Hello,

We sell pocket-money toys under our own brand and have them made under contract. For next spring we want a toy cement mixer truck that turns itself into a robot, for children from three up. We expect to sell 300,000 a year.

A child pushes the truck at about 1 m/s and lets go. It should run on for at least 2 m over a hard floor. When it hits something at 0.5 m/s or more, it should become a robot by itself within a second and stay standing, even on a floor that slopes by 5 degrees. The robot needs a head and two arms, and should stand at least 100 mm tall. The child then folds it back without tools, pressing with no more than 10 N. The mixer drum has to turn.

As a truck it goes into a box that measures 120 x 60 x 80 mm inside. It may weigh 100 g at most. It will be played with indoors and dropped a lot. The colours (yellow, orange, grey and black) mustn't rub off.

It must pass EN 71-1. In particular, a wheel has to stay on under a pull of 90 N. With its base held, the standing robot should take a child's push of 10 N at the head or a fist without breaking.

The toy sells on impulse, so price decides. We can pay about 2 US dollars each from the factory, tooling apart.

The maker is a general toy factory. It has assembly lines, printing and painting, electronics, sewing, moulding of plastics and rubber, and die casting. Local suppliers do presswork, turned and headed parts, springs, motors, cells, fasteners and packaging.

Please send us a proposal.

Kind regards,
Product management

---

Places are in mm: x rearward from the bumper, y across, z up from the floor.

**1. What the push and the crash give us**

At 80 g and 1 m/s the truck carries 0.5 × 0.08 × 1² = 0.04 J. Rolling drag of about 0.04 N would stop it after 1 m, so it needs a store of energy. A crash at 0.5 m/s brings only 0.01 J, so the crash can release the change but shouldn't have to power it.

**2. Running on for 2 m**

- An electric motor loses. Two AAA cells (23 g) and a small motor (17 g) in place of an 8 g flywheel unit give about 112 g, over the limit. Switch, contacts and a screwed cell door also cost too much at 2 dollars.
- A pull-back spring must first be drawn backward, and the child only pushes.
- A flywheel takes its energy from the push itself.

Two steps of 40 to 9 teeth give 19.8 to 1. Four steel discs, 16 across and 1 thick, weigh 6.3 g. At 1 m/s they turn at 1,411 rad/s and hold 0.5 × 2.0e-7 × 1,411² = 0.2 J. The gearing adds an estimated 1 N mm / 14 mm = 0.07 N of drag to the 0.04 N of rolling, so 0.24 J lasts 0.24 / 0.11 = 2.2 m.

A child who presses with 10 N while pushing can put about 8 N × 14 = 112 N mm on the axle. A spring-loaded dog clutch in the train slips at an estimated 70 to 90 N mm, which keeps the module 0.4 teeth near 30 MPa.

**3. Which half stands up**

Tipping the whole truck onto its tail means lifting 0.78 N at about 38 mm, or 30 N mm. Leaving the chassis on its wheels and raising only the body takes 0.34 N × 32 = 11 N mm. The second way wins, and the wheels make a wide foot.

The main hinge lies at x 84.5, z 26. Its spring has 0.6 wire, 3.2 mean diameter and 9.5 turns, which is 13.7 N mm per radian. Wound by 125 degrees it gives 30 N mm when folded, and 8 N mm remain when the robot stands.

**4. A head that hides in the cab**

The cab swings forward on a second hinge and becomes the chest. Its roof then stands only 97 high, short of 100. So a head folds out on a neck hinge 62 from the main hinge and reaches 23 further: 26 + 62 + 23 = 111.

The arms swing out by 75 degrees. The shut cab traps head and arms, so one latch on the body serves all five sprung hinges. Two skids under the cab run on rails of the deck and keep it clear of grille, hook and tyres as it folds.

The price of this layout is that the child must pinch the arms in for the first 10 degrees of shutting the cab. After that the cab's bevelled edges fold them.

**5. Letting go on a bump, and only once**

The whole bumper is the trigger. It slides back 1.6 against a spring of about 1.5 to 3 N, which takes some 2.25 N × 1.6 = 3.6 mJ of the 10 mJ available.

Its hook holds a ledge in the torso by 0.7. From 0.9 of the stroke, a 30 degree slope on the hook lifts the body by 0.7 × tan 30 = 0.4. A hard crash therefore can't throw the body back under the barb.

**6. The short lever at the heels**

Heels on the feet stop the robot against the chassis, about 3 below the hinge. Reckoned as if the neck couldn't fold back, a push of 10 N at the head, 81 above it, becomes 10 × 81 / 3 = 270 N on two lugs. Each lug is 6.2 across and 3.8 wide, with a 2.2 hole: 135 / (2 × 2.0 × 3.8) = 9 MPa. Ribs tie the lugs to the screw bosses and the rear wall.

**7. Wheels that stay on**

Each hub is pressed over 7 of knurl on a 2 mm axle. A pull of 90 N puts 90 / (π × 2 × 7) = 2 MPa of shear on the bore. The tyres are solid, which keeps the robot's weight low and ahead of the rear axle.

**8. A drum on a body that tips**

A drive from the axle would have to cross a hinge that opens by 90 degrees, so a finger turns the drum. A 4 mm trunnion runs in the front pedestal. At the rear, a spigot on the hopper bracket reaches 7 into the drum, so that the drum stays on when the bracket bends.

**Making 300,000 a year**

- Shells, hubs and limbs: injection-moulded ABS, coloured through, so there is no paint to rub off. ABS can be cemented, which the drum needs. Walls are mostly 1.2, with about 1 degree of draft.
- Gears and trigger: moulded acetal, which slides well on steel and ABS.
- Tyres: moulded TPE, stretched over ribbed hubs.
- Discs: stamped from 1 mm steel, cheaper than one turned wheel.
- Axles, shafts and pins: cold-headed and knurled, with no turning. Both axles are alike, and one pin length serves main and chest hinges.
- Drum: two identical halves from one mould.
- Springs: seven, coiled from spring steel wire.
- Bought: ten 2 x 8 tapping screws. There are no cables.

**Assembly and service**

1. Press up the flywheel, cluster and rear axle. Grease them and stake the gear case round them.
2. Stake the bumper to the trigger and add its spring.
3. Lay spread arms and their springs on the leg frame. Screw on the torso cover and press in the shoulder pins.
4. Pin on the head and the cab carrier, each opened, so that the springs are hardly wound. Screw on the glazed cab.
5. Pin the body to the deck, opened, over the main spring. Lay in the trigger from below.
6. Cement the drum, stake its supports to the bed, and screw the bed on through the motor's window.
7. Lay in motor and front axle, screw on the pan, and press on the wheels.

For service, three screws open the chassis. The bed's screws can be reached with the robot standing.

**Check against the brief**

- Box: met, 102 x 53 x 70 in 120 x 60 x 80.
- Mass: met by estimate, 80 g of the 100 allowed.
- Robot with head and arms, 100 tall: met, 111.
- Run of 2 m: to be tested; only 2.2 m worked out, so the margin is thin. If the measured drag exceeds 0.24 / 2 = 0.12 N, the flywheel needs more inertia.
- Release at 0.5 m/s: to be tested.
- Change within 1 s: to be tested; estimated at under 0.5 s.
- Standing on 5 degrees: to be tested. With the weight an estimated 6.2 ahead of the rear axle and 33 high, it tips at about 11.
- Folding with 10 N: to be tested.
- Drum: met, turned by finger.
- Colours: met, all four are moulded in.
- Wheel pull of 90 N: to be tested, tyres included.
- Push of 10 N: to be tested. The deck under the lugs is the weak spot, with an estimated lasting tilt of 0.2 degrees at 10 N and 2.5 at 15 N. Whether repeated pushes add to it must be worked out; if they do, the deck must be thickened there. At the fist, the shoulder's stop has a lever of only 2.6, so it takes about 10 × 24.5 / 2.6 = 94 N. The stresses in the arm's tail and the pin's seats are still to be reckoned.
- EN 71-1, with drops: to be tested. A robot knocked backward lands on its hopper, and the blow on the bracket's four pegs has yet to be calculated.
- Price of 2 dollars: not costed. The flywheel, the single latch, unpainted mouldings, stamped discs, headed pins and shared pieces serve it.

design.py (build123d, millimetres) builds the pieces and their assembly, and ends with product, the parts list, where each made piece names the folder of its shop programs. Its other words: bodies: what moves as one, the first standing still; joins: how the copies of a body hold; joints: a tree, each at 0 in the pose drawn; after: joints that move first; stops: copies that meet at the end of a range; couples: gears, screws, belts and cables; followers: pushed along until they touch; rolls: how it runs on the floor; springs: their two ends; order: each copy with the way it comes from, and how far; show: about six seconds of the product at work; set: formed after fitting; along: threaded on before the wire is fixed; yearly: how many are made in a year; spec: the ratings, loads, sizes and flows of such a product. Part 1 of 3:

FILE: design.py
import math
from functools import cache

from build123d import *


# Cement mixer truck that turns into a robot. x runs rearward from the bumper; the body mouldings share that origin.
# Outlines are lists of corners (u, v) or (u, v, radius): (x, z) from the side, (x, y) from above, (y, z) from the front.

# ---- mouldings and fasteners
WALL = 1.2
DRAFT, LEAST_DRAFT, ROOT_R = 1, 0.7, 0.4
PLAY = 0.2  # between pieces that move
SLIP = 0.15  # between pieces that are staked or cemented together
KNURL_GRIP = 0.03  # bores are this much under the wire; the knurls' crests stand 0.18 over it and are drawn plain
PIN_D, PIN_HEAD_D, PIN_HEAD_H, PIN_POINT = 2, 3.2, 0.7, 0.6  # the point leads a pin from lug to lug
PIN_HOLE, PIN_SEAT = PIN_D + PLAY, PIN_D - KNURL_GRIP
KNUCKLE_R = 2.2
SCREW_D, SCREW_L, SCREW_HEAD_D, SCREW_HEAD_H = 2, 8, 3.8, 1.66  # tapping screw 2 x 8
PILOT_D, CLEAR_D, COUNTERBORE_D, BOSS_D = 1.6, 2.3, 4.3, 4.2
PILOT_L = SCREW_L - WALL + 0.5
PEG_D, PEG_HEAD = 2.4, (4.6, 1.1)  # heat-staked pegs: shank, and the head's diameter and height

# ---- wheels
FRONT_X, REAR_X, AXLE_Z = 23, 70, 14
TRACK = 40.8
TYRE_R, TYRE_W, TYRE_SHOULDER = 14, 11.8, 3.6
TREAD_COUNT, TREAD_DEPTH = 8, 0.6
TREAD_LONG = [(10.7, -1.2), (11.2, -1.6), (12.5, -0.9, 1.5), (14.4, 2), (13.9, 2.8), (12, -0.2, 1)]
TREAD_SHORT = [(12.6, -0.2), (13, -0.7), (14.5, 1.2), (14.1, 2)]
RIM_R, RIM_Z, HUB_FACE_Z = 8.2, 3.4, 5.3
SEAT_R, SEAT_Z, TYRE_STRETCH = 7.5, -5, 0.5  # the stretch is on the diameter
SEAT_RIBS, SEAT_RIB_D, SEAT_RIB_H = 8, 1.4, 0.35  # they bite into the tyre
AXLE_D, AXLE_L, AXLE_KNURL = 2, 44.6, 7.3  # the hubs bottom on its ends
GEAR_SEAT_D, GEAR_STOP_D, GEAR_STOP_W = 2.4, 3, 0.6  # upset on the axle, so that the gear passes the hub's knurl freely

# ---- chassis
CHASSIS_X0, CHASSIS_X1, CHASSIS_Y = 11.5, 84.7, 13.2
PAN_Z, DECK_Z = 9.2, 20.8
CHASSIS_PLAN = [(CHASSIS_X0, 11.2, 2), (15.5, CHASSIS_Y, 2), (CHASSIS_X1, CHASSIS_Y, 2)]
CHASSIS_SCREWS = [(17.5, 0), (77, 9.6), (77, -9.6)]
CHASSIS_SCREW_Z = 11.1
TANK_X0, TANK_X1, TANK_Y, TANK_Z0, TANK_Z1 = 40, 53.3, 18.6, 16.8, 23
TANK_STRAPS = (41.3, 43.3, 50, 52)
HITCH_X, HITCH_Y, HITCH_Z0, HITCH_Z1 = 89.8, 3.5, 15.4, 17.3
SIDE_RIBS, SIDE_STEPS, SIDE_STEP_Z = (37.2, 55), [(39.4, 42), (44.2, 49.6), (51.4, 53)], 12.4
LEDGE_Z, LEDGE_T, LEDGE_Y = 23.5, 3, 12.4  # the wall that stops the heels
LUG_RIB_Y0, LUG_RIB_Y1 = 6.5, 8.3  # a rib under each main lug ties it to the screw's boss and the rear wall
# the cab's two skids run on these rails while it folds, which keeps it off grille, hook and tyres
RAIL = [(CHASSIS_X0, 14.5), (14, 17.5, 5), (31, 24.7, 30), (37.5, 26.1, 10), (40.2, 26.1, 0.8), (40.3, DECK_Z)]
RAIL_Y, RAIL_W, RAIL_WELL_W, RAIL_WELL_X = 9.7, 2.6, 3.2, 22

# ---- flywheel motor
MODULE, SHIFT, BACKLASH = 0.4, 0.3, 0.12
CENTRES_IN = 0.1  # the holes lie this much closer than the pitch circles: under load the shafts part by their play
WHEEL_TEETH, CLUSTER_TEETH, PINION_TEETH = 40, 9, 9
FLY_X, FLY_Z = 55.5, 13.5
DISC_D, DISC_T, DISC_COUNT, DISC_GRIP = 16, 1, 4, 0.04
TRAIN_Y = 4.8  # gears and discs lie between this and its opposite
SHAFT_D, SHAFT_L = 1.5, 15.2
JOURNAL_D, JOURNAL_PLAY = 1.2, 0.1  # gears and discs pass the journals freely; journals and teeth get silicone grease as the case is closed
AXLE_GEAR_W, CLUSTER_PINION_W, CLUSTER_WHEEL_W = 2.6, 3, 1.2
PINION_W, COLLAR_D, COLLAR_W = 3.5, 5, 1
# slip clutch: a spring holds the cluster's wheel on sloping dogs of its pinion; it rides over them at 70 to 90 N mm on the axle, which is 30 MPa in the teeth
FLANGE_D, FLANGE_W = 7, 0.8
DOGS, DOG_R0, DOG_R1, DOG_W, DOG_H, DOG_FLANK = 6, 2, 3.2, 1.3, 0.3, 45
CLUTCH_SEAT_D, CLUTCH_D, CLUTCH_WIRE, CLUTCH_L = 1.7, 2.6, 0.35, 4
CASE_Y, CASE_WALL, BEARING_Y = 6.1, 1, 8.7
CASE_ROOM_R, CASE_LUG_Y, CASE_LUG_Z, CASE_PEG_D, CASE_PEG_HEAD = 8.7, 3, 14.6, 1.6, (2.8, 0.8)
DECK_WINDOW_X0, DECK_WINDOW_X1, PAN_WINDOW_X1 = 47.1, 78.3, 79.3  # the case stands through deck and pan
CASE_PEGS = [(44.2, 12.5), (81.2, 12.5)]
BLOCK_X0, BLOCK_STEP_X, BLOCK_X1, BLOCK_Z = 46.6, 52.7, 58.8, 3  # the low block under the flywheel
BLOCK_POCKET = [(47.8, 4.2, 0.3), (51, 4.2, 0.3), (47.8, 7.5, 0.3)]

DISC_Y = TRAIN_Y - DISC_COUNT * DISC_T
PINION_Y = DISC_Y - PINION_W
CLUSTER_WHEEL_Y = CLUSTER_PINION_W + FLANGE_W - TRAIN_Y
CLUTCH_Y = CLUSTER_WHEEL_Y + CLUSTER_WHEEL_W
FIRST_CENTRES = MODULE * (WHEEL_TEETH + CLUSTER_TEETH) / 2 - CENTRES_IN
SECOND_CENTRES = MODULE * (WHEEL_TEETH + PINION_TEETH) / 2 - CENTRES_IN
TRAIN_SPAN = math.hypot(REAR_X - FLY_X, AXLE_Z - FLY_Z)
FIRST_ANGLE = math.atan2(FLY_Z - AXLE_Z, FLY_X - REAR_X) - math.acos((FIRST_CENTRES**2 + TRAIN_SPAN**2 - SECOND_CENTRES**2) / (2 * FIRST_CENTRES * TRAIN_SPAN))
CLUSTER_X, CLUSTER_Z = REAR_X + FIRST_CENTRES * math.cos(FIRST_ANGLE), AXLE_Z + FIRST_CENTRES * math.sin(FIRST_ANGLE)
SECOND_ANGLE = math.atan2(FLY_Z - CLUSTER_Z, FLY_X - CLUSTER_X)

# ---- cab
SILL_Z, NOSE_SILL_Z, SEAM_X, ROOF_Z = 23.6, 24.3, 45.1, 55
CABIN_SIDE = [(12.4, 18), (21.5, 51.8, 6), (27.2, ROOF_Z, 9), (52, ROOF_Z), (52, 18)]
CABIN_Y, CABIN_LEAN, CABIN_EDGE, CABIN_BOW = 20.7, 8.8, 5.4, 110
HOOD_SIDE = [(1, 18), (3.2, 35.7, 3.6), (26, 43.3), (26, 18)]
HOOD_Y, HOOD_LEAN, HOOD_SPREAD, HOOD_EDGE, HOOD_BOW = 15, 2, 6, 3, 66
WING_SIDE = [(5.2, 18), (7.3, 32, 5), (21, 35.3, 40), (34.2, 36, 5), (42.5, 22), (42.5, 18)]
WING_Y, WING_LEAN, WING_EDGE, WING_SWEEP = 23.2, 8, 2, (0.2, 1, -0.06)
WING_AT, WING_ROOT = 21, 12  # y of the side view, and of the root inside the hood
FLARE_SIDE = [(7, 18), (9.3, 30.4, 5), (21.4, 33.2, 40), (33.4, 34, 5), (40.6, 22), (40.6, 18)]
FLARE_Y, FLARE_EDGE = 23.8, 0.8
SKIRT_SIDE = [(30, 18), (30, 26.5), (50, 39), (50, 18)]
SKIRT_Y, SKIRT_LEAN, SKIRT_EDGE = 22, 3, 2.4
FRONT_ARCH = [(9.8, NOSE_SILL_Z), (12.2, 29, 4), (22, 30.9, 30), (32.8, 31.8, 4), (37.6, SILL_Z)]
SIDE_WINDOW = [(24.1, 40, 0.6), (27.3, 50, 0.8), (38.6, 51, 0.6), (38.6, 43.2, 0.8), (34.4, 40, 0.8)]
WINDSCREEN = [(13.6, 41.5, 0.7), (13, 49.1, 1)]
BACK_OPENING = [(14.05, 15), (13.5, 53.4, 2)]  # the torso swings out through it, and its edges hold the fists in
BACK_BEVEL_X = 44.1  # from here rearward those edges open out
BEVEL = 30  # of the edges on which cab and arms meet
ROOF_RAMP = [(36.3, 54.2), (36.5, 51.45, 0.4), (44.4, 53.4), (43.6, 54.2)]  # holds the crest down, and lets it run out over the roof's edge
SILL_CHAMFER = 0.7  # lets the rear corner swing past the bed
SCOOP_SIDE = [(7.5, 36.5), (16.7, 41.6, 0.8), (18.6, 40), (17.5, 39.4)]
SCOOP_Y0, SCOOP_Y1 = 5.2, 9.8
LOUVRES, LOUVRE_W = (10.6, 12.4, 14.2, 16), 0.9
HEADLAMP_Y0, HEADLAMP_Y1, HEADLAMP_X, HEADLAMP_Z = 17, 21.8, 4.8, 27.2
ROOF_PAD_X0, ROOF_PAD_X1, ROOF_PAD_Y, ROOF_PAD_Z = 26.6, 37.6, 11.4, 55.4
ROOF_LAMPS, ROOF_LAMP_X1, ROOF_LAMP_Z = [(24.5, 2.8, 7.2), (25.4, 8.3, 11)], 29, 54.6  # each lamp's front, inner and outer side
DOOR_CREASES = [(39.2, 42.8, 18.5, 37.2, 40.2), (29, 39.8, 16.2, 51.3, 52.2)]  # belt line and gutter, ledges that run out downward: x, x, y, z, z
CAB_SCREWS, CAB_BOSS_Z = [(13.4, 6), (13.4, -6)], 30
PILLAR_SCREWS, PILLAR_Z, EAR_T = [(41.8, 17), (41.8, -17)], 28.2, 1.8  # the cab's rear corners are screwed to two ears of the carrier
GLASS_T, GLASS_GAP, PANE_H, GLASS_Z, GLASS_X = 1, 0.05, 0.65, 39, 39.5

# ---- bumper and trigger
BUMPER_FRONT = [(24.7, 23.8, 0.6), (24.7, 17.5, 0.8), (15.4, 17.5), (13.6, 16.5)]
BUMPER_PLAN = [(0, 10), (2.6, 15.4), (6, 29), (16, 29)]
BUMPER_SIDE = [(-3, 12), (16, 12), (16, 27), (6.8, 27), (-3, 20.7)]
BUMPER_BACK = [(6.8, 15), (10.2, 25), (20, 25), (20, 15)]
BUMPER_CHEEK = [(0.4, 10.6), (1.3, 15), (3.2, 16.1), (3.2, 10.6)]
BUMPER_CHEEK_FRONT = [(10.6, 19.3), (10.6, 20.5), (14.6, 21.9), (16.1, 21.9), (16.1, 18.5), (14.6, 18.5)]
BUMPER_WAIST_Y = 14.6
GRILLE = [(10.1, 23), (9.9, 35.1, 0.6), (8, 35.1, 0.5), (7, 34.1, 0.5), (2.2, 34.1, 0.5), (1.4, 35, 0.5)]
GRILLE_SIDE = [(1.7, 18), (4.9, 40), (12, 40), (12, 18)]
GRILLE_PANEL = [(5.4, 25.4), (5.4, 24.5), (7.9, 24.5), (7.9, 25.4), (8.4, 26), (8.4, 30.2), (7.7, 30.9), (7.7, 32.5, 0.4), (7, 33.2, 0.4), (4.4, 33.2), (4, 32.7)]
GRILLE_BADGE = [(1.3, 32.4), (2, 33.5), (1.2, 34.7)]
VISOR = [(1.1, 26.4), (1.7, 28.8), (4.9, 29), (6.2, 30.2), (5.2, 31.2)]
GRILLE_LUGS = [[(5, 25.9), (7.3, 25.9), (7.3, 27.6), (5.5, 27.6)], [(2.8, 25.8), (3.9, 25.8), (4.4, 27.4), (3.3, 27.4)]]
STUD_HEAD, STUD_YS, STUD_Z, STUD_FACE_X = (2.4, 0.7), (-5.1, 0, 5.1), 20, 0.6
STUD_D, STUD_BOSS_D, STUD_SEAT_X = 1.7, 3.2, 3.2
SLOT_YS, SLOT_W, SLOT_Z0, SLOT_Z1 = (17.6, 19.8, 22), 1.3, 19.2, 22
PLATE_X = 6.3  # the black plate behind the grille
STROKE = 1.6
BAR_Y, BAR_Z0, BAR_Z1, BAR_SHOULDER_Y = 4.5, 16.8, 19.4, 8
HOOK_X0, HOOK_X1, HOOK_Y, HOOK_BITE = 31.5, 34, 2, 0.9
CATCH_Z, CATCH_GAP, RAMP_RUN, RAMP_ANGLE = 26.6, 0.2, 1.2, 30  # the ledge in the torso, and the hook's lead-in
CATCH_LAND = 0.1  # of ledge and barb: once their lands have passed each other, the returning hook wedges the body up
# from this stroke on, the hook's sloping crown lifts a rib in the torso, so that a hard crash can't throw the body back under the barb
LIFT_STROKE, LIFT_ANGLE, CROWN_X, CROWN_RUN = 0.9, 30, 32.3, 1.4
LIFT_RIB_X, LIFT_RIB_Y, LIFT_RIB_Z = 33.3, 1, 30.2
HOOK_WAY_X, HOOK_WAY_Y, HOOK_WAY_LAND = 26, 2.9, 0.4  # the cab's floor moves rearward as it rises; its window starts this far forward, and so stays clear of the barb
RETURN_D, RETURN_WIRE, RETURN_L, RETURN_Z = 3.5, 0.35, 7, 17.6

# ---- bed, drum and supports
BED_X0, BED_X1, BED_Y, BED_Z0, BED_Z1 = 45.5, 86.6, 21.8, 23.3, 35.7
BED_SIDE = [(BED_X0 - 0.1, 18), (BED_X0 + 0.15, BED_Z1, 1), (83.8, BED_Z1, 1.5), (86.3, 33.6, 1.5), (BED_X1 + 0.1, 18)]
BED_FLARE = [(46.3, 18), (46.6, 25.8, 0.8), (54.4, 25.8, 1), (59.2, 33.4, 2), (81, 33.4, 2), (85.5, 26, 2), (85.9, 18)]
BED_FLARE_Y, BED_LEAN = 22.6, 2
BED_FRONT_NOTCH, BED_REAR_NOTCH = (20.3, 34.3), (13.9, 29.6)  # half width and height of the ways for arms and heels
REAR_ARCH = [(56.4, BED_Z0), (61, 30.5, 1.5), (79.4, 30.5, 2), (84.1, BED_Z0)]
TAIL_SIDE = [(85.6, BED_Z0), (87.1, BED_Z0), (88.1, 24.8), (88, 28.7), (86.4, 29.7), (85.6, 29.7)]
BED_BARS, BED_BAR_W, BED_BAR_Z = (48.4, 50.8, 53.2), 1.3, 31
BED_SCREWS, BED_SCREW_Z, CUP_D = [(49.3, 0), (76.2, 0)], 26.3, 6.6  # driven from the robot's front
WELL_X0, WELL_X1, WELL_Y, WELL_Z = 58.7, 72, 8, 33.9  # room for the drum
DRUM_X, DRUM_Z, DRUM_TILT, DRUM_L = 55.1, 47.5, 20, 38.6
DRUM_PROFILE = [(13.9, 0, 1.6), (15.4, 6.5, 3), (15.6, 18, 3), (8.7, 34.4, 1.5), (8, DRUM_L, 1.8)]
DRUM_HOOPS, HOOP_W = [(16.2, 7.4), (16.6, 17.4)], 2.6
DRUM_SEAM, CONE_RIBS, BARREL_RIBS, RIB_R, RIB_H = 20, (0, 60, 180), (0, 40, 180), 1.6, 0.45
DRUM_WALL, TRUNNION_D, TRUNNION_L, THRUST_D, THRUST_L = 1, 4, 6, 6.4, 0.35
SPIGOT_L = 7  # the hopper's spigot reaches this far into the drum, which stays on it when the bracket is bent back
DRUM_PEGS, DRUM_PEG_D = [(12.6, 12), (8.4, 29)], 1.8
PEDESTAL_X, PEDESTAL_STEP_Z, PEDESTAL_TOP_Z, PEDESTAL_Y0, PEDESTAL_Y1 = 45.7, 42.9, 53.4, 12.6, 10.6
PEDESTAL_PEGS = [(51.5, 10.9), (51.5, -10.9)]
WATER_X0, WATER_X1, WATER_Z, WATER_Y0, WATER_Y1 = 46.5, 51, 56.6, 6.2, 9.9
PEDESTAL_RIB = [(47.6, 42), (47.9, 51.9, 0.3), (49, 51.9, 0.3), (50.3, 42)]
PEDESTAL_BACK = 1.5  # wall that carries the drum
END_GAP = 0.6  # between the drum and each support
HOPPER_HEAD = [(88, 68.9), (89.3, 70.2, 0.6), (92.9, 68.7, 1), (99.9, 53.7), (92.5, 53.7), (91.6, 55.1), (92.7, 59.3), (89.7, 64.2)]
HOPPER_BOX = [(91.6, 55.1), (101.5, 54.9, 0.8), (101.6, 51, 0.5), (85.7, 44.7), (87.6, 47.4), (89, 48)]
HOPPER_LEGS = [(74.1, BED_Z1), (85.2, BED_Z1), (92.9, 48), (89, 47.5), (85.7, 44.7), (82.2, 41.3), (76.6, 39), (74.6, 38)]
HOPPER_CHUTE = [(89.4, 42.6), (94.4, 44.8, 0.6), (98.4, 50.2), (91, 47)]
HOPPER_HEAD_Y, HOPPER_BOX_Y, HOPPER_LEG_Y, HOPPER_CHUTE_Y = 8.8, 11, 9.9, 5
HOPPER_BOX_PLAN = [(80, 12), (99.2, 12), (102.6, 8.6)]
HOPPER_FOOT = [(78.4, BED_Z1), (84.9, BED_Z1), (86.3, 38.1), (82, 37.5)]
HOPPER_RIB = [(88.6, 46.4), (85.3, 39.2, 0.4), (83.6, 39.9, 0.4), (85.7, 44.7)]
HOPPER_HEAD_ROOM = [(72, 69.1), (91.8, 67.9), (98.8, 53), (72, 52)]
HOPPER_BOX_ROOM = [(72, 54.1), (99.9, 53.7), (100.3, 51.8), (72, 40.7)]
HOPPER_CHUTE_ROOM = [(72, 36.5), (93.7, 45.9), (96.6, 50.4), (72, 51)]
HOPPER_LEG_ROOM = [(72, 37.1), (83.8, 37.6), (91.2, 49.4), (72, 49.8)]
HOPPER_WEB = [(77.6, 36.5), (79, 39.6), (82.2, 41.3), (85.7, 44.7), (89.4, 47.8), (94.4, 53.4), (94.4, 55), (103, 55), (103, 36.5)]  # two webs from the sole up to the hopper
HOPPER_CHEEK_T, HOPPER_WEB_T = 2.4, 1.8
HOPPER_BANDS = (4.2, 6.6)
HOPPER_TOP = [(11, 30), (11, 64.4), (8.2, 70.4)]
HOPPER_PEGS, HOPPER_PEG_D, HOPPER_PEG_HEAD = [(76.2, 5), (76.2, -5), (81, 7.8), (81, -7.8)], 2.8, (5, 1.3)
TAIL_DECK_Y, TAIL_DECK_T = 13, 2.4  # the bed's deck is this thick under the bracket

# ---- the robot; its limbs and stops bear a child's 10 N at head or fist
MAIN_X, MAIN_Z, MAIN_RANGE = 84.5, 26, 90
CHEST_X, CHEST_Z, CHEST_RANGE = 44, 24.5, 90
SHOULDER_X, SHOULDER_Y, SHOULDER_RANGE = 22.5, 9.7, 75
NECK_X, NECK_Z, NECK_STOWED = 22.5, 35.8, 25
BELLY_Z, TORSO_X0, TORSO_Y, TORSO_Z = 24.6, 19.7, 6.6, 32
HIP_X, CROTCH_X, LEG_Y, LEG_Z, HEEL_X = 48.6, 52.5, 12.9, 30.5, 88
ANKLE_X0, ANKLE_X1, KNEE_X, TOE_X = 75.8, 81, 65, 77
YOKE_Y, YOKE_Z0, YOKE_Z = 12.5, 23.6, 26.9
LUG_Y, CHEST_LUG_Y, MAIN_LUG_Y = 4.4, 2.6, 3.6  # inner face of the hinge lugs; the springs lie between them
MAIN_LUG_R, FOOT_Y = 3.1, 7.5  # the heels' short lever puts 27 times the push at the head on these lugs
COVER_X1, COVER_SCREW, COVER_SEAT_H = 45, (38.6, 0), 1
ARM_Z, ARM_H, SHOULDER_H, ARBOR_D = 27, 4.8, 2.9, 4  # the arbor carries the spring, and makes the bore as long as the arm is high
ARM_HALF, ARM_CUP_X, TAIL_L, ARMOUR_H = 2.8, 2.7, 2.6, 0.4
ARM_RISE_X, ARM_RISE, ARM_BEVEL = 3.5, 4.5, 0.55  # from here the arm's front rises, so that the fist clears the chest's knuckle with all its play
ARM_LEG_TURN, TORSO_LEG_TURN = 12, 15  # slant of the spring's legs in the arm's channel and the torso's slot
# the arms are pinched in by hand for the first 10 degrees of shutting the cab; from there the edge of its back wall runs along this side and folds them home
ARM_OUTER = [(15, ARM_HALF), (20.5, 3.85), (23.4, 3.85, 0.8), (24.5, 2.6, 0.8)]
ARM_INNER = [(24.5, -1.6, 0.8), (23.4, -ARM_HALF, 0.8), (20.8, -ARM_HALF, 0.5), (20.2, -2.2), (19.4, -2.2), (18.6, -ARM_HALF, 0.5), (13.2, -ARM_HALF, 0.6), (12.4, -2.2), (11, -2.2), (10, -ARM_HALF, 0.6)]
ARM_CHANNEL = [(15, 1.4), (20.5, 1.9), (23.2, 1.9, 0.3), (23.2, -1.1, 0.3), (10.4, -1.1), (9, -1.6), (2, -1.6)]
FLOOR_Z, CARRIER_X0, CARRIER_Y = 21, 9.9, 13.9
CARRIER_Z, CARRIER_REAR_Z = 31.6, PILLAR_Z - EAR_T
# a gusset ties each chest knuckle to the side wall, round the end of the rail's window, and takes the cab's blow on its stop
KNUCKLE_GUSSET = [(37.4, 13.4), (39.2, 11.9, 1), (40.8, 11.9, 0.6), (40.8, 10.6, 1), (42.2, 9), (CHEST_X, 9), (CHEST_X, LEG_Y), (41.9, LEG_Y, 0.3), (41.9, 13.4)]
CARRIER_NOTCH_Y, CARRIER_NOTCH_Z = 9.4, 27  # the front wall is this low where it swings past the trigger's plate
SKID_X, SKID_Z, SKID_R, SKID_W, SKID_L = 11.4, 16.3, 1.2, 2.4, 3
LINER_T = 1.1
HELMET = [(10, 4.3, 1), (12.6, 5.7, 2), (19, 5.7, 2), (21, 3.6, 2)]
EYES = [(15.2, 1.1), (15, 3.6), (17, 4.4), (16.3, 1.1)]
MOUTH_PLATE = [(10.9, 1.4), (12.6, 3), (14.4, 3)]
CREST, CREST_Y = [(16.6, -KNUCKLE_R), (16.6, 7), (18.4, 8, 2), (22.3, 8, 2.4), (22.5, -KNUCKLE_R)], 1.5
NOSE = [(2.4, 2.3), (10.9, 8, 2), (19, 8), (19, 2.3)]  # one ridge from throat to crest, along which the roof's edge folds the head down
EAR = [(13.6, 5), (14, 6.8, 0.4), (23, 7, 0.4), (23, 5.9, 0.4), (18.5, 5)]
FACE_Z, NECK_Y0, NECK_Y1, NECK_WEB_Z = 7.2, 2.2, 4.2, 2.6
NECK_LUG_Y = 6.5
LONG_PIN_L, NECK_PIN_L, SHOULDER_PIN_L = 25.8, 13.4, 9.5
# torsion springs: wire, mean diameter, turns from leg to leg, leg length, preload as folded in degrees
MAIN_SPRING = (0.6, 3.2, 9.5, 5.5, 125)
CHEST_SPRING = (0.45, 3, 8.25, 5, 120)
NECK_SPRING = (0.25, 2.6, 11.5 - NECK_STOWED / 360, 6, 200)
ARM_SPRING = (0.3, 4.5, 4.25 + (ARM_LEG_TURN + TORSO_LEG_TURN) / 360, 5, 115)  # one of each hand
COIL_GAP = 0.05

CUT, COMMON = Mode.SUBTRACT, Mode.INTERSECT
DRUM_AXIS = Vector(math.cos(math.radians(DRUM_TILT)), 0, math.sin(math.radians(DRUM_TILT)))
DRUM_FRAME = Plane((DRUM_X, 0, DRUM_Z), x_dir=(0, 1, 0), z_dir=DRUM_AXIS)


# ---------------------------------------------------------------- sketches and features
def slope(degrees):
    return math.tan(math.radians(degrees))


def level(axis, at):
    """The sketch plane square to an axis: "X", "Y", "Z", or "D" for the drum's."""
    return {"X": Plane.YZ.offset(at), "Y": Plane.XZ.offset(-at), "Z": Plane.XY.offset(at), "D": DRUM_FRAME.offset(at)}[axis]


def rect(u0, u1, v0, v1, radius=0):
    return [(u0, v0, radius), (u1, v0, radius), (u1, v1, radius), (u0, v1, radius)]


def about_u(half):
    """A whole outline from the half on one side of the u axis."""
    return half + [(c[0], -c[1], *c[2:]) for c in reversed(half)]


def about_v(half):
    return half + [(-c[0], *c[1:]) for c in reversed(half)]


def outline(corners, inset=0):
    """The sketch through these corners, each rounded by its radius, and moved inward by inset."""
    points = [Vector(*c[:2]) for c in corners]
    sense = math.copysign(1, sum(p.cross(q).Z for p, q in zip(points, points[1:] + points[:1])))
    turns = []
    for k, corner in enumerate(corners):
        a, b = (points[k] - points[k - 1]).normalized(), (points[(k + 1) % len(points)] - points[k]).normalized()
        point = points[k] + Vector(-a.Y - b.Y, a.X + b.X) * (sense * inset / (1 + a.dot(b)))
        if len(corner) < 3 or not corner[2]:
            turns.append([point])
            continue
        radius = max(corner[2] - inset * math.copysign(1, a.cross(b).Z * sense), 0.1)
        half = math.acos(a.dot(b)) / 2
        turns.append([point - a * radius * math.tan(half), point + (b - a).normalized() * radius * (1 / math.cos(half) - 1), point + b * radius * math.tan(half)])
    edges = []
    for turn, following in zip(turns, turns[1:] + turns[:1]):
        if len(turn) > 1:
            edges.append(Edge.make_three_point_arc(*turn))
        edges.append(Edge.make_line(turn[-1], following[0]))
    return Face(Wire(edges))


def pad(axis, corners, start, end, draft=0, inset=0, mode=Mode.ADD):
    """Extrudes an outline along an axis; with draft it narrows toward the end."""
    base = level(axis, start) * outline(corners, inset)
    if not draft:
        return extrude(base, amount=abs(end - start), dir=level(axis, end).origin - level(axis, start).origin, mode=mode)
    return loft([base, level(axis, end) * outline(corners, inset + abs(end - start) * slope(draft))], ruled=True, mode=mode)


def hollow(axis, corners, start, end, draft, inset):
    """Cores a shell from its open side, and rounds the corner between floor and wall."""
    with BuildPart() as room:
        pad(axis, corners, start, end, draft, inset)
        fillet(room.faces().sort_by(Axis((0, 0, 0), level(axis, end).origin - level(axis, start).origin))[-1].edges(), ROOT_R)
    add(room.part, mode=CUT)


def rod(axis, centre, d, start, end, draft=0, mode=Mode.ADD):
    """A round boss, peg or hole along an axis; with draft it narrows toward the end."""
    foot, tip = (level(axis, at).from_local_coords(centre) for at in (start, end))
    plane, length = Plane(foot, z_dir=tip - foot), abs(end - start)
    shape = Solid.make_cone(d / 2, d / 2 - length * slope(draft), length, plane) if draft else Solid.make_cylinder(d / 2, length, plane)
    return add(shape, mode=mode)


def lead_in(axis, centre, d, face, way):
    """Chamfers the mouth of a hole that runs from this face in the direction way."""
    rod(axis, centre, d + 0.6, face, face + way * 0.35, 45, CUT)


def span(side, a, b):
    """The range a to b on the right (1) or left (-1) side, rising."""
    return sorted((side * a, side * b))


def flank(y, lean, spread=0, inset=0):
    """The plane of a right-hand panel: y at the sill, leaning in toward the top and spreading toward the rear."""
    return Plane((0, y, SILL_Z), z_dir=(-slope(spread), 1, slope(lean))).offset(-inset)


def panel_body(side_view, right, edge, inset=0, bow=None, sweep=None):
    """A rounded volume of the bodywork between two flanks: its side view, straight, bowed about an upright axis at x = bow, or swept back as a pair of wings."""
    with BuildPart() as body:
        if bow:
            upright = Axis((bow, 0, 0), (0, 0, 1))
            revolve((Plane.XZ * outline(side_view, inset)).rotate(upright, -60), upright, 120)
        elif sweep:
            extrude((level("Y", WING_AT) * outline(side_view, inset)).translate(Vector(sweep) * (WING_ROOT - WING_AT)), amount=20, dir=sweep)
        else:
            pad("Y", side_view, -30, 30, inset=inset)
        right = right.offset(-inset)
        left = Plane((right.origin.X, -right.origin.Y, right.origin.Z), z_dir=(right.z_dir.X, -right.z_dir.Y, right.z_dir.Z))
        flanks = [right] if sweep else [right, left]
        for plane in flanks:
            split(bisect_by=plane, keep=Keep.BOTTOM)
        back = max(corner[0] for corner in side_view) - inset - 0.1
        rims = [e for plane in flanks for e in body.edges() if all(abs(plane.to_local_coords(e @ t).Z) < 1e-4 for t in (0, 0.5, 1))]
        fillet([e for e in rims if e.bounding_box().max.Z > SILL_Z and (e @ 0.5).X < back], max(edge - inset, 0.3))
        if sweep:
            mirror(about=Plane.XZ)
    return body.part


def under_arch(arch):
    """Side view of a wheel arch, its ends run on downward."""
    (x0, z0), (x1, z1), (x2, z2), (x3, z3) = (corner[:2] for corner in (arch[0], arch[1], arch[-2], arch[-1]))
    return [(2 * x0 - x1, 2 * z0 - z1), *arch[1:-1], (2 * x3 - x2, 2 * z3 - z2)]


def arch_liners(arch, y0, y1, foot):
    """The black strips that line a pair of wheel arches."""
    with BuildPart() as liners:
        for side in (1, -1):
            pad("Y", under_arch(arch), side * y0, side * y1)
        pad("Y", under_arch(arch), -30, 30, inset=LINER_T, mode=CUT)
        split(bisect_by=level("Z", foot), keep=Keep.TOP)
    return liners.part


def lug(centre, side_view, ys, z0, z1, radius=KNUCKLE_R):
    """A hinge lug: a knuckle on its web, with both cheeks drafted from z0 to z1."""
    with BuildPart() as part:
        rod("Y", centre, 2 * radius, *ys)
        pad("Y", side_view, *ys)
        pad("Z", rect(centre[0] - 20, centre[0] + 20, *ys), z0, z1, LEAST_DRAFT, mode=COMMON)
    return part.part


def pin_holes(centre, y0, y1):
    """A hinge pin's way through the outer lugs, y0 to y1 each side: it runs in the left one and is pressed into the right."""
    rod("Y", centre, PIN_HOLE, -y1 - 1, 0.1 - y0, mode=CUT)
    rod("Y", centre, PIN_SEAT, y0 - 0.1, y1 + 1, mode=CUT)
    lead_in("Y", centre, PIN_HOLE, -y1, 1)


def pilot_hole(centre, face, way, depth=PILOT_L):
    rod("Z", centre, PILOT_D, face, face + way * depth, LEAST_DRAFT, CUT)
    lead_in("Z", centre, PILOT_D, face, way)


def cradle(centre, spring, side_view, y0, y1):
    """A block with a round bed, which holds a spring's coil in line with the holes until the pin is in."""
    with BuildPart() as part:
        pad("Y", side_view, y0, y1)
        rod("Y", centre, 2 * coil_radius(spring) + 0.25, y0, y1, mode=CUT)
    return part.part


def peg(axis, centre, d, start, end, point=0.3):
    """A peg with a chamfered tip."""
    neck = end - math.copysign(point, end - start)
    rod(axis, centre, d, start, neck)
    rod(axis, centre, d, neck, end, 35)


def stake_tail(d, head):
    """How far a peg stands proud before it is melted down into its head."""
    foot, height = head
    top = foot - 2 * height * slope(30)
    return height * (foot**2 + foot * top + top**2) / (3 * d**2)


def stake(axis, centre, d, head, start, face, staked):
    """A peg through another piece as far as its face, with its head or with the tail as moulded."""
    way = math.copysign(1, face - start)
    if staked:
        rod(axis, centre, d, start, face)
        rod(axis, centre, head[0], face, face + way * head[1], 30)
    else:
        peg(axis, centre, d, start, face + way * (stake_tail(d, head) + 0.05))


# ---------------------------------------------------------------- cab
@cache
def cabin(inset=0):
    with BuildPart() as part:
        add(panel_body(CABIN_SIDE, flank(CABIN_Y, CABIN_LEAN), CABIN_EDGE, inset, bow=CABIN_BOW))
        back = Plane((SEAM_X, 0, SILL_Z), z_dir=(1, 0, slope(DRAFT))).offset(-inset)
        split(bisect_by=back, keep=Keep.BOTTOM)
        fillet([e for e in part.faces().sort_by(Axis.X)[-1].edges() if (e @ 0.5).Z > SILL_Z], max(2 - inset, 0.3))
    return part.part


@cache
def hood(inset=0):
    return panel_body(HOOD_SIDE, flank(HOOD_Y, HOOD_LEAN, HOOD_SPREAD), HOOD_EDGE, inset, bow=HOOD_BOW)


@cache
def cab_volume(inset=0):
    """Cabin, hood, wings and door skirts as one volume."""
    with BuildPart() as part:
        add(panel_body(SKIRT_SIDE, flank(SKIRT_Y, SKIRT_LEAN), SKIRT_EDGE, inset))
        split(bisect_by=Plane((SEAM_X, 0, SILL_Z), z_dir=(1, 0, slope(DRAFT))).offset(-inset), keep=Keep.BOTTOM)
        add(panel_body(WING_SIDE, flank(WING_Y, WING_LEAN), WING_EDGE, inset, sweep=WING_SWEEP))
        add(cabin(inset))
        add(hood(inset))
    return part.part


def cab_underside():
    """Side view of all that lies under the cab's lower edge."""
    return [(-30, 0), (-30, NOSE_SILL_Z), *FRONT_ARCH, (SEAM_X - SILL_CHAMFER, SILL_Z), (SEAM_X + 0.3, SILL_Z + SILL_CHAMFER + 0.3), (80, SILL_Z + SILL_CHAMFER + 0.3), (80, 0)]


def grille_opening():
    return about_v([(GRILLE[0][0] + 0.1, 15), *GRILLE[1:]])


def back_bevel(end):
    """The flare of the back wall's two upright edges."""
    (y0, z0), (y1, z1, radius) = BACK_OPENING
    mouths = [level("X", x) * outline(about_v([(y0 + out, z0), (y1 + out, z1 - radius)])) for x, out in ((BACK_BEVEL_X - 1, -slope(BEVEL)), (end, (end - BACK_BEVEL_X) * slope(BEVEL)))]
    return Solid.make_loft([mouth.outer_wire() for mouth in mouths], ruled=True)


def make_cab():
    with BuildPart() as part:
        add(cab_volume())
        add(panel_body(FLARE_SIDE, flank(FLARE_Y, WING_LEAN), FLARE_EDGE, sweep=WING_SWEEP))
        pad("Z", rect(ROOF_PAD_X0 - 1, ROOF_PAD_X1 + 1, -ROOF_PAD_Y - 0.8, ROOF_PAD_Y + 0.8, 3), ROOF_Z - 1.3, ROOF_PAD_Z, 40)
        for side in (1, -1):
            for x, y0, y1 in ROOF_LAMPS:
                pad("Z", rect(x, ROOF_LAMP_X1, *span(side, y0, y1), 0.8), ROOF_LAMP_Z - 2, ROOF_LAMP_Z, 12)
            pad("Y", SCOOP_SIDE, *span(side, SCOOP_Y0, SCOOP_Y1))
            lamp = [(HEADLAMP_X - 0.5, side * HEADLAMP_Y0, 0.5), (HEADLAMP_X + 0.6, side * HEADLAMP_Y1, 0.5), (9, side * HEADLAMP_Y1), (9, side * HEADLAMP_Y0)]
            pad("Z", lamp, SILL_Z, HEADLAMP_Z, 5)
        with BuildPart() as louvres:
            for x in LOUVRES:
                for side in (1, -1):
                    pad("Z", rect(x - LOUVRE_W / 2, x + LOUVRE_W / 2, *span(side, 13.8, 19)), 31, 42)
            add(hood(-0.3), mode=COMMON)
        for x0, x1, y, z0, z1 in DOOR_CREASES:
            pad("Z", rect(x0, x1, -y, y, 0.3), z0, z1, DRAFT)
        add(cab_volume(WALL), mode=CUT)
        with BuildPart() as bosses:
            for centre in CAB_SCREWS:
                rod("Z", centre, BOSS_D + 0.3, 42, CAB_BOSS_Z, DRAFT)
            add(hood(WALL / 2), mode=COMMON)
        with BuildPart() as pillars:
            for centre in PILLAR_SCREWS:
                rod("Z", centre, BOSS_D + 0.5, ROOF_Z, PILLAR_Z, LEAST_DRAFT)
            add(cabin(WALL / 2), mode=COMMON)
        for centres, foot in ((CAB_SCREWS, CAB_BOSS_Z), (PILLAR_SCREWS, PILLAR_Z)):
            for centre in centres:
                pilot_hole(centre, foot, 1)
        pad("Y", cab_underside(), -30, 30, mode=CUT)
        pad("X", grille_opening(), -1, 10, inset=-0.4, mode=CUT)
        pad("X", about_v(BACK_OPENING), 41, 50, mode=CUT)
        add(back_bevel(SEAM_X + 0.5), mode=CUT)
        pad("Y", ROOF_RAMP, -WALL / 2, WALL / 2)
        pad("X", about_v(WINDSCREEN), 17.5, 25, mode=CUT)
        for side in (1, -1):
            pad("Y", SIDE_WINDOW, side * 13, side * 22, mode=CUT)
    return part.part


def make_glazing():
    seat = WALL + GLASS_GAP
    with BuildPart() as part:
        pad("X", about_v(WINDSCREEN), 15, 26, inset=0.1)
        pad("Y", SIDE_WINDOW, -22, 22, inset=0.1)
        add(cabin(WALL - PANE_H), mode=COMMON)
        add(cabin(seat))
        add(cabin(seat + GLASS_T), mode=CUT)
        pad("Z", rect(0, GLASS_X, -25, 25), GLASS_Z, 60, LEAST_DRAFT, mode=COMMON)
        pad("Z", rect(ROOF_RAMP[0][0] - 0.6, SEAM_X, -WALL, WALL, 0.6), GLASS_Z, ROOF_Z, mode=CUT)  # for the roof's ramp
    return part.part


def skid(side):
    """A round-nosed lobe under the carrier's front; it tapers, to find its well in the deck."""
    with BuildPart() as part:
        ys = span(side, RAIL_Y - SKID_W / 2, RAIL_Y + SKID_W / 2)
        rod("Y", (SKID_X, SKID_Z), 2 * SKID_R, *ys)
        heel = Vector(SKID_X, SKID_Z) + Vector(SKID_R, 0).rotate(Axis.Z, -30)
        pad("Y", [(SKID_X - SKID_R - 0.1, FLOOR_Z), (SKID_X - SKID_R, SKID_Z), (heel.X, heel.Y), (SKID_X + SKID_R + SKID_L, FLOOR_Z)], *ys)
        pad("Z", rect(0, 30, *ys), FLOOR_Z, SKID_Z - SKID_R - 1, 4, mode=COMMON)
    return part.part


def cab_ear(side):
    """The shelf behind an arch liner that a rear pillar of the cab stands on, and its web down to the floor."""
    x, y = PILLAR_SCREWS[0]
    with BuildPart() as part:
        pad("Z", rect(FRONT_ARCH[-2][0], x + SCREW_HEAD_D / 2, *span(side, CARRIER_Y - 0.1, y + 3), 0.8), PILLAR_Z, PILLAR_Z - EAR_T)
        pad("Z", rect(FRONT_ARCH[-2][0], FRONT_ARCH[-1][0] - 0.3, *span(side, CARRIER_Y - 0.1, y + 3)), PILLAR_Z - EAR_T, NOSE_SILL_Z)
        pad("Z", rect(FRONT_ARCH[-1][0] - 2, CHEST_X - KNUCKLE_R + 0.1, *span(side, CARRIER_Y - 0.5, CARRIER_Y + 1)), PILLAR_Z - EAR_T, FLOOR_Z, LEAST_DRAFT)
        pad("Y", under_arch(FRONT_ARCH), side * CARRIER_Y, side * 30, inset=LINER_T / 2, mode=CUT)
    return part.part


def make_cab_carrier():
    floor, hinge, end = FLOOR_Z + WALL, (CHEST_X, CHEST_Z), CHEST_X + BELLY_Z - CHEST_Z
    with BuildPart() as part:
        pad("Z", rect(CARRIER_X0, 50, -CARRIER_Y, CARRIER_Y, 1.5), CARRIER_Z, FLOOR_Z, LEAST_DRAFT)
        add(arch_liners(FRONT_ARCH, CARRIER_Y - 0.5, FLARE_Y - 1.4, NOSE_SILL_Z))
        pad("Z", rect(CARRIER_X0, 52, -CARRIER_Y, CARRIER_Y, 1.5), CARRIER_Z + 1, floor, LEAST_DRAFT, inset=1, mode=CUT)
        pad("Y", [(end, 20), (end, CHEST_Z), (end - 0.3, 33), (55, 33), (55, 20)], -20, 20, mode=CUT)
        pad("Z", rect(CARRIER_X0 + 3, 52, -CARRIER_Y, CARRIER_Y), CARRIER_Z, CARRIER_Z - 1, 25, 0.6, CUT)  # leads the arms in
        pad("Y", rect(FRONT_ARCH[-1][0], 50, CARRIER_REAR_Z, 33), -20, 20, mode=CUT)  # room for the fists
        pad("Y", rect(CHEST_X - KNUCKLE_R + 0.1, 50, floor, 33), -20, 20, mode=CUT)  # and for the pin's head
        for y in range(-6, 7, 3):  # ribs of the robot's chest
            pad("Z", rect(CARRIER_X0 - 0.5, CARRIER_X0 + 0.5, y - 0.7, y + 0.7), CARRIER_Z, FLOOR_Z, LEAST_DRAFT)
        pad("Z", rect(0, CARRIER_X0 + 2, -CARRIER_NOTCH_Y, CARRIER_NOTCH_Y), CARRIER_Z, CARRIER_NOTCH_Z, 2, mode=CUT)
        pad("Y", [(CARRIER_X0 - 1, FLOOR_Z), (CARRIER_X0 - 1, FLOOR_Z + 1.9), (CARRIER_X0 + 0.9, FLOOR_Z)], -8, 8, mode=CUT)  # this edge passes over the hook
        for side in (1, -1):
            rod("Y", hinge, 2 * KNUCKLE_R, side * (TORSO_Y + PLAY), side * (LEG_Y - 0.4))
            rod("Y", hinge, 2 * KNUCKLE_R, side * (LEG_Y - 0.4), side * LEG_Y, 45)
            pad("Y", [(CHEST_X - KNUCKLE_R - 0.3, floor - 0.5), (CHEST_X - KNUCKLE_R, CHEST_Z), (end, CHEST_Z), (end, floor - 0.5)], side * (TORSO_Y + PLAY), side * LEG_Y)
            pad("Z", [(x, side * y, *r) for x, y, *r in KNUCKLE_GUSSET], floor - 0.5, CARRIER_REAR_Z, LEAST_DRAFT)
            add([skid(side), cab_ear(side)])
            pad("Z", rect(RAIL_WELL_X - 0.5, RAIL[-1][0] + 0.4, *span(side, RAIL_Y - RAIL_W / 2 - 0.8, RAIL_Y + RAIL_W / 2 + 0.8), 0.6), FLOOR_Z, floor, mode=CUT)  # the rail stands through here
        pin_holes(hinge, TORSO_Y + PLAY, LEG_Y)
        for centre in CAB_SCREWS:
            rod("Z", centre, COUNTERBORE_D + 2.4, floor - 0.5, CAB_BOSS_Z, DRAFT)
            rod("Z", centre, COUNTERBORE_D + 0.3, FLOOR_Z, CAB_BOSS_Z - WALL, DRAFT, CUT)
            rod("Z", centre, CLEAR_D, CAB_BOSS_Z - WALL, CAB_BOSS_Z, mode=CUT)
        for centre in PILLAR_SCREWS:
            rod("Z", centre, CLEAR_D, PILLAR_Z - EAR_T, PILLAR_Z, mode=CUT)
        pad("Z", rect(SHOULDER_X, SHOULDER_X + WALL, -5, 5), floor, YOKE_Z0)  # the torso rests on it
        pad("Z", rect(CHEST_X - CHEST_SPRING[3] - 1, CHEST_X - 2.5, -3.5, 3.5), floor, CHEST_Z - coil_radius(CHEST_SPRING))  # seat of the spring's leg
        way = [(HOOK_WAY_X, FLOOR_Z), (HOOK_WAY_X, FLOOR_Z + HOOK_WAY_LAND), (HOOK_WAY_X - 1, floor), (HOOK_X1 + STROKE + 0.5, floor), (HOOK_X1 + STROKE + 0.5, FLOOR_Z)]
        pad("Y", way, -HOOK_WAY_Y, HOOK_WAY_Y, mode=CUT)
    return part.part


# ---------------------------------------------------------------- bumper and trigger
def hook_window():
    return rect(HOOK_X0 - HOOK_BITE - PLAY, HOOK_X1 + STROKE + 0.3, -HOOK_Y - 0.3, HOOK_Y + 0.3, 0.3)


def crown_z(x):
    """Height of the hook's sloping crown, with the trigger at rest."""
    return CATCH_Z + CATCH_GAP + CATCH_LAND + RAMP_RUN / slope(RAMP_ANGLE) - (x - CROWN_X) * slope(LIFT_ANGLE)


def bumper_bar(inset=0, front=0):
    with BuildPart() as bar:
        pad("X", about_v(BUMPER_FRONT), 11, -1, DRAFT, inset)
        pad("Z", about_u(BUMPER_PLAN), 10, 30, inset=front, mode=COMMON)
        pad("Y", BUMPER_SIDE, -30, 30, inset=inset, mode=COMMON)
    return bar.part


def on_grille(outlines, depth):
    """Relief on the grille, its face this far behind the grille's."""
    with BuildPart() as relief:
        for corners, inset in outlines:
            pad("X", corners, PLATE_X - 1, 0, inset=inset)
        pad("Y", GRILLE_SIDE, -12, 12, inset=depth, mode=COMMON)
    return relief.part


def slots(inset=0):
    return [rect(side * y - SLOT_W / 2 + inset, side * y + SLOT_W / 2 - inset, SLOT_Z0 + inset, SLOT_Z1 - inset, 0.4) for y in SLOT_YS for side in (1, -1)]

def make_bumper():
    back = PLATE_X - 0.1
    with BuildPart() as part:
        pad("X", about_v(GRILLE), back, 0, DRAFT)
        pad("Y", GRILLE_SIDE, -12, 12, mode=COMMON)
        with BuildPart(mode=CUT):  # sunken panel
            pad("X", about_v(GRILLE_PANEL), 0, 4)
            pad("Y", GRILLE_SIDE, -12, 12, inset=0.5, mode=CUT)
        lugs = [([(side * y, z) for y, z in lug], 0) for lug in GRILLE_LUGS for side in (1, -1)]
        add(on_grille([(about_v(VISOR), -0.55), *lugs], 0.1))
        add(on_grille([(about_v(GRILLE_BADGE), 0)], -0.3))
        with BuildPart(mode=CUT):
            pad("X", rect(-GRILLE[0][0], GRILLE[0][0], 22.6, GRILLE[3][1], 1.5), back, 0, DRAFT, WALL)
            pad("Y", GRILLE_SIDE, -12, 12, inset=1.6, mode=COMMON)
        pad("X", about_v(VISOR), 0, back, mode=CUT)
        add(bumper_bar())
        for side in (1, -1):
            with BuildPart():  # wedge-shaped cheek
                pad("Z", [(x, side * y) for x, y in BUMPER_CHEEK], 10, 30)
                pad("X", [(side * y, z) for y, z in BUMPER_CHEEK_FRONT], back, 0, mode=COMMON)
            with BuildPart(mode=CUT):  # recess round the slots
                pad("X", rect(*span(side, SLOT_YS[0] - 1.1, SLOT_YS[-1] + 1.2), SLOT_Z0 - 0.4, SLOT_Z1 + 0.4, 0.8), 0, back)
                pad("Z", about_u(BUMPER_PLAN), 10, 30, inset=0.45, mode=CUT)
        with BuildPart(mode=CUT):
            add(bumper_bar(WALL - 0.1, 1.5))
            split(bisect_by=level("X", STUD_SEAT_X), keep=Keep.TOP)
        pad("Y", BUMPER_BACK, -30, 30, mode=CUT)
        pad("X", rect(-BUMPER_WAIST_Y, BUMPER_WAIST_Y, 10, 30), 12, back, 2, mode=CUT)
        pad("X", rect(-8.4, 8.4, STUD_Z - 1.7, STUD_Z + 1.7, 1.2), 0, STUD_FACE_X, mode=CUT)
        for y in STUD_YS:
            rod("X", (y, STUD_Z), STUD_D + SLIP, 0, STUD_SEAT_X, mode=CUT)
            lead_in("X", (y, STUD_Z), STUD_D + SLIP, STUD_SEAT_X, -1)
        for slot in slots():
            pad("X", slot, 0, back + 1, mode=CUT)
    return part.part


def make_trigger_slide(staked=True):
    catch, boss_x, slot_r = CATCH_Z + CATCH_GAP, CHASSIS_SCREWS[0][0], BOSS_D / 2 + 0.15
    with BuildPart() as part:
        pad("X", about_v([(BAR_SHOULDER_Y, BAR_Z0 + 1.1), (13, SLOT_Z0 - 0.3), (22.9, SLOT_Z0 - 0.3), (22.9, SLOT_Z1 + 0.3), (8.4, SLOT_Z1 + 0.3), (8, 33, 1)]), PLATE_X, PLATE_X + 1.3)
        split(bisect_by=Plane((PLATE_X + 1.3, 0, BAR_Z1), z_dir=(1, 0, slope(DRAFT))), keep=Keep.BOTTOM)
        with BuildPart():  # the visor in the grille
            pad("X", about_v(VISOR), PLATE_X, 0, LEAST_DRAFT, SLIP)
            pad("Y", GRILLE_SIDE, -12, 12, inset=0.4, mode=COMMON)
        with BuildPart():  # bars in the bumper's slots
            for slot in slots(SLIP):
                pad("X", slot, PLATE_X, 0)
            pad("Z", about_u(BUMPER_PLAN), 10, 30, inset=0.3, mode=COMMON)
        for y in STUD_YS:
            rod("X", (y, STUD_Z), STUD_BOSS_D, PLATE_X, STUD_SEAT_X, DRAFT)
            stake("X", (y, STUD_Z), STUD_D, STUD_HEAD, STUD_SEAT_X, STUD_FACE_X, staked)
        pad("Z", rect(PLATE_X, HOOK_X1, -BAR_Y, BAR_Y), BAR_Z0, BAR_Z1)
        pad("Z", rect(PLATE_X, CHASSIS_X0 - STROKE, -BAR_SHOULDER_Y, BAR_SHOULDER_Y), BAR_Z0, BAR_Z1)  # these shoulders take a crash into the chassis
        pad("Z", rect(boss_x - BOSS_D / 2 - STROKE - 0.1, boss_x + BOSS_D / 2, -slot_r, slot_r, BOSS_D / 2), BAR_Z0, BAR_Z1, mode=CUT)
        pad("Z", rect(HOOK_X0 - HOOK_BITE - 0.3, HOOK_X0, -HOOK_Y - 0.3, HOOK_Y + 0.3), BAR_Z0, BAR_Z1, mode=CUT)  # the core that forms the hook comes through here
        with BuildPart():  # hook
            nose, top = HOOK_X0 - HOOK_BITE, crown_z(CROWN_X)
            crown = [(x, crown_z(x)) for x in (CROWN_X, CROWN_X + CROWN_RUN)]
            pad("Y", [(HOOK_X0, BAR_Z0), (HOOK_X0 - 0.13, catch), (nose, catch), (nose, catch + CATCH_LAND), (nose + RAMP_RUN, top), *crown, (HOOK_X1, BAR_Z1), (HOOK_X1, BAR_Z0)], -HOOK_Y, HOOK_Y)
            pad("Z", rect(20, 40, -HOOK_Y, HOOK_Y), BAR_Z0, TORSO_Z, LEAST_DRAFT, mode=COMMON)
        pad("Z", rect(HOOK_X1 - 1.5, HOOK_X1, -HOOK_Y, HOOK_Y), BAR_Z0, RETURN_Z - RETURN_D / 2)
        pad("X", rect(-1.1, 1.1, RETURN_Z - 0.6, RETURN_Z + 0.6), HOOK_X1, HOOK_X1 + 3)  # spigot of the spring
    return part.part


# ---------------------------------------------------------------- bed, drum and supports
def bed_underside():
    return [(20, 0), (20, BED_Z0), *REAR_ARCH, (120, BED_Z0), (120, 0)]


def bed_notch(size):
    half, top = size
    return about_v([(half + 0.3, 15), (half, top, 0.6)])


def bed_room(inset):
    with BuildPart() as room:
        pad("Y", BED_SIDE, -30, 30, inset=inset)
        pad("X", about_v([(BED_Y + slope(BED_LEAN) * 10, SILL_Z - 10), (BED_Y - slope(BED_LEAN) * 20, SILL_Z + 20)]), 40, 90, inset=inset, mode=COMMON)
        pad("Z", rect(WELL_X0, WELL_X1, -WELL_Y, WELL_Y, 2), BED_Z1, WELL_Z - inset, 5, -inset, CUT)
    return room.part


def make_bed():
    deck = BED_Z1 - WALL
    with BuildPart() as part:
        add(panel_body(BED_SIDE, flank(BED_Y, BED_LEAN), 0.7))
        add(panel_body(BED_FLARE, flank(BED_FLARE_Y, BED_LEAN), 0.6))
        for side in (1, -1):
            for x in BED_BARS:
                pad("Z", rect(x - BED_BAR_W / 2, x + BED_BAR_W / 2, *span(side, BED_Y - 1, BED_Y + 0.4), 0.4), BED_Z0 + 2, BED_BAR_Z, BED_LEAN)
            with BuildPart():  # tail lamps' blocks
                pad("Y", TAIL_SIDE, side * 13, side * 23)
                pad("Z", rect(80, 95, -BED_Y - 0.4, BED_Y + 0.4), BED_Z0, 31, BED_LEAN, mode=COMMON)
        add(bed_room(WALL), mode=CUT)
        with BuildPart():
            pad("Z", rect(WELL_X1 - 2, BED_X1, -TAIL_DECK_Y, TAIL_DECK_Y), BED_Z1, BED_Z1 - TAIL_DECK_T, 20)
            add(bed_room(WALL / 2), mode=COMMON)
        pad("Z", rect(WELL_X0, WELL_X1, -WELL_Y, WELL_Y, 2), BED_Z1, WELL_Z, 5, mode=CUT)
        pad("Y", bed_underside(), -30, 30, mode=CUT)
        pad("X", bed_notch(BED_FRONT_NOTCH), 44, 48, mode=CUT)
        pad("X", bed_notch(BED_REAR_NOTCH), 84.5, 90, mode=CUT)
        for centres, d, thickness in ((PEDESTAL_PEGS, PEG_D, WALL), (HOPPER_PEGS, HOPPER_PEG_D, TAIL_DECK_T)):
            for centre in centres:
                rod("Z", centre, d + SLIP, BED_Z1, BED_Z1 - thickness, mode=CUT)
        for (x, y), wall_x in zip(BED_SCREWS, (BED_X0 + WALL, WELL_X1 + WALL / 2)):  # bosses, each tied to the wall in front of it
            pad("Z", rect(wall_x, x, -1.5, 1.5), deck + 0.5, WELL_Z - 1)
            rod("Z", (x, y), BOSS_D + 0.15, deck + 0.5, BED_SCREW_Z + WALL, LEAST_DRAFT)
            pilot_hole((x, y), BED_SCREW_Z + WALL, 1)
    return part.part


def pedestal_body(inset=0):
    with BuildPart() as body:
        pad("Z", rect(PEDESTAL_X, 62, -PEDESTAL_Y0, PEDESTAL_Y0, 0.6), BED_Z1, PEDESTAL_STEP_Z - inset, 2, inset)
        pad("Z", rect(PEDESTAL_X + 0.5, 61, -PEDESTAL_Y1, PEDESTAL_Y1, 0.6), PEDESTAL_STEP_Z - inset, PEDESTAL_TOP_Z - inset, DRAFT, inset)
        split(bisect_by=level("D", -END_GAP - inset * PEDESTAL_BACK / WALL), keep=Keep.BOTTOM)
    return body.part


def make_pedestal(staked=True):
    with BuildPart() as part:
        add(pedestal_body())
        for half, top in ((WATER_Y0, WATER_Z), (WATER_Y1, WATER_Z - 0.5)):  # water tank
            x0, x1 = WATER_X0 + WATER_Z - top, WATER_X1 - WATER_Z + top
            pad("Y", [(x0, PEDESTAL_TOP_Z), (x0 + 0.1, top, 1.6), (x1 - 0.1, top, 1.6), (x1, PEDESTAL_TOP_Z)], -half, half)
        for side in (1, -1):
            with BuildPart():
                pad("Y", PEDESTAL_RIB, side * (PEDESTAL_Y1 - 0.6), side * (PEDESTAL_Y1 + 1))
                pad("Z", rect(40, 60, -PEDESTAL_Y1 - 0.9, PEDESTAL_Y1 + 0.9), PEDESTAL_STEP_Z, PEDESTAL_TOP_Z, 2, mode=COMMON)
            pad("Y", [(47.3, BED_Z1), (47.8, BED_Z1 + 2.8, 2.4), (52.8, BED_Z1 + 2.8, 2.4), (53.3, BED_Z1)], side * (PEDESTAL_Y0 - 0.5), side * (PEDESTAL_Y0 + 0.4))
        add(pedestal_body(WALL), mode=CUT)
        pad("Z", rect(WATER_X0 + 1.4, WATER_X1 - 1.4, -WATER_Y1 + 1.5, WATER_Y1 - 1.5), PEDESTAL_TOP_Z - WALL, WATER_Z - 1.9, 2, mode=CUT)
        for centre in PEDESTAL_PEGS:
            rod("Z", centre, PEG_D + 0.5, PEDESTAL_STEP_Z - WALL, BED_Z1, DRAFT)
            stake("Z", centre, PEG_D, PEG_HEAD, BED_Z1, BED_Z1 - WALL, staked)
        pad("X", bearing_hole(-END_GAP - PEDESTAL_BACK, PEDESTAL_BACK), WATER_X0 + 3, 60, mode=CUT)
    return part.part


def bearing_hole(at, length):
    """The drum's bearing, from this place on its axis. It is cored along x, and so is a little higher than wide."""
    first, last = (DRUM_FRAME.origin + DRUM_AXIS * along for along in (at, at + length))
    half = (TRUNNION_D + PLAY) / 2
    low, high = first.Z - half * DRUM_AXIS.X, last.Z + half * DRUM_AXIS.X
    return rect(-half, half, low, high, half - 0.3)


def drum_spigot():
    """The section on which the drum's rear end turns. It is drawn along x, aslant to the drum's hole, and so is lower than wide."""
    middle = DRUM_FRAME.origin + DRUM_AXIS * (DRUM_L + (THRUST_L - DRUM_WALL) / 2)
    half = TRUNNION_D / 2 - SLIP
    high = (TRUNNION_D * DRUM_AXIS.X - (THRUST_L + DRUM_WALL) * DRUM_AXIS.Z) / 2
    return rect(-half, half, middle.Z - high, middle.Z + high, high - 0.05)


def spigot_core():
    """The hole that cores the spigot's root from behind."""
    end = DRUM_FRAME.origin + DRUM_AXIS * DRUM_L
    return Solid.make_cone(0.8, 1, 10, Plane(end + Vector(1, 0, -0.1), z_dir=(1, 0, 0)))


def hopper_part(side_view, half):
    """A part of the hopper bracket: its side view between two drafted cheeks, this far out at the middle."""
    with BuildPart() as body:
        pad("Y", side_view, -15, 15)
        pad("X", rect(-half, half, 20, 80), 70, 110, LEAST_DRAFT, -0.25, COMMON)
    return body.part


def hopper_room():
    """The bracket is a cup, open toward the drum."""
    with BuildPart() as room:
        add(hopper_part(HOPPER_HEAD_ROOM, HOPPER_LEG_Y - HOPPER_CHEEK_T))
        add(hopper_part(HOPPER_BOX_ROOM, HOPPER_LEG_Y - HOPPER_CHEEK_T))
        add(hopper_part(HOPPER_CHUTE_ROOM, HOPPER_CHUTE_Y - HOPPER_WEB_T / 2))
        add(hopper_part(HOPPER_LEG_ROOM, HOPPER_LEG_Y - HOPPER_CHEEK_T))
        for side in (1, -1):
            with BuildPart(mode=CUT):
                pad("Y", HOPPER_WEB, -15, 15)
                pad("X", rect(*span(side, HOPPER_CHUTE_Y - HOPPER_WEB_T, HOPPER_CHUTE_Y), 20, 80), 103, 75, LEAST_DRAFT, -0.15, COMMON)
    return room.part
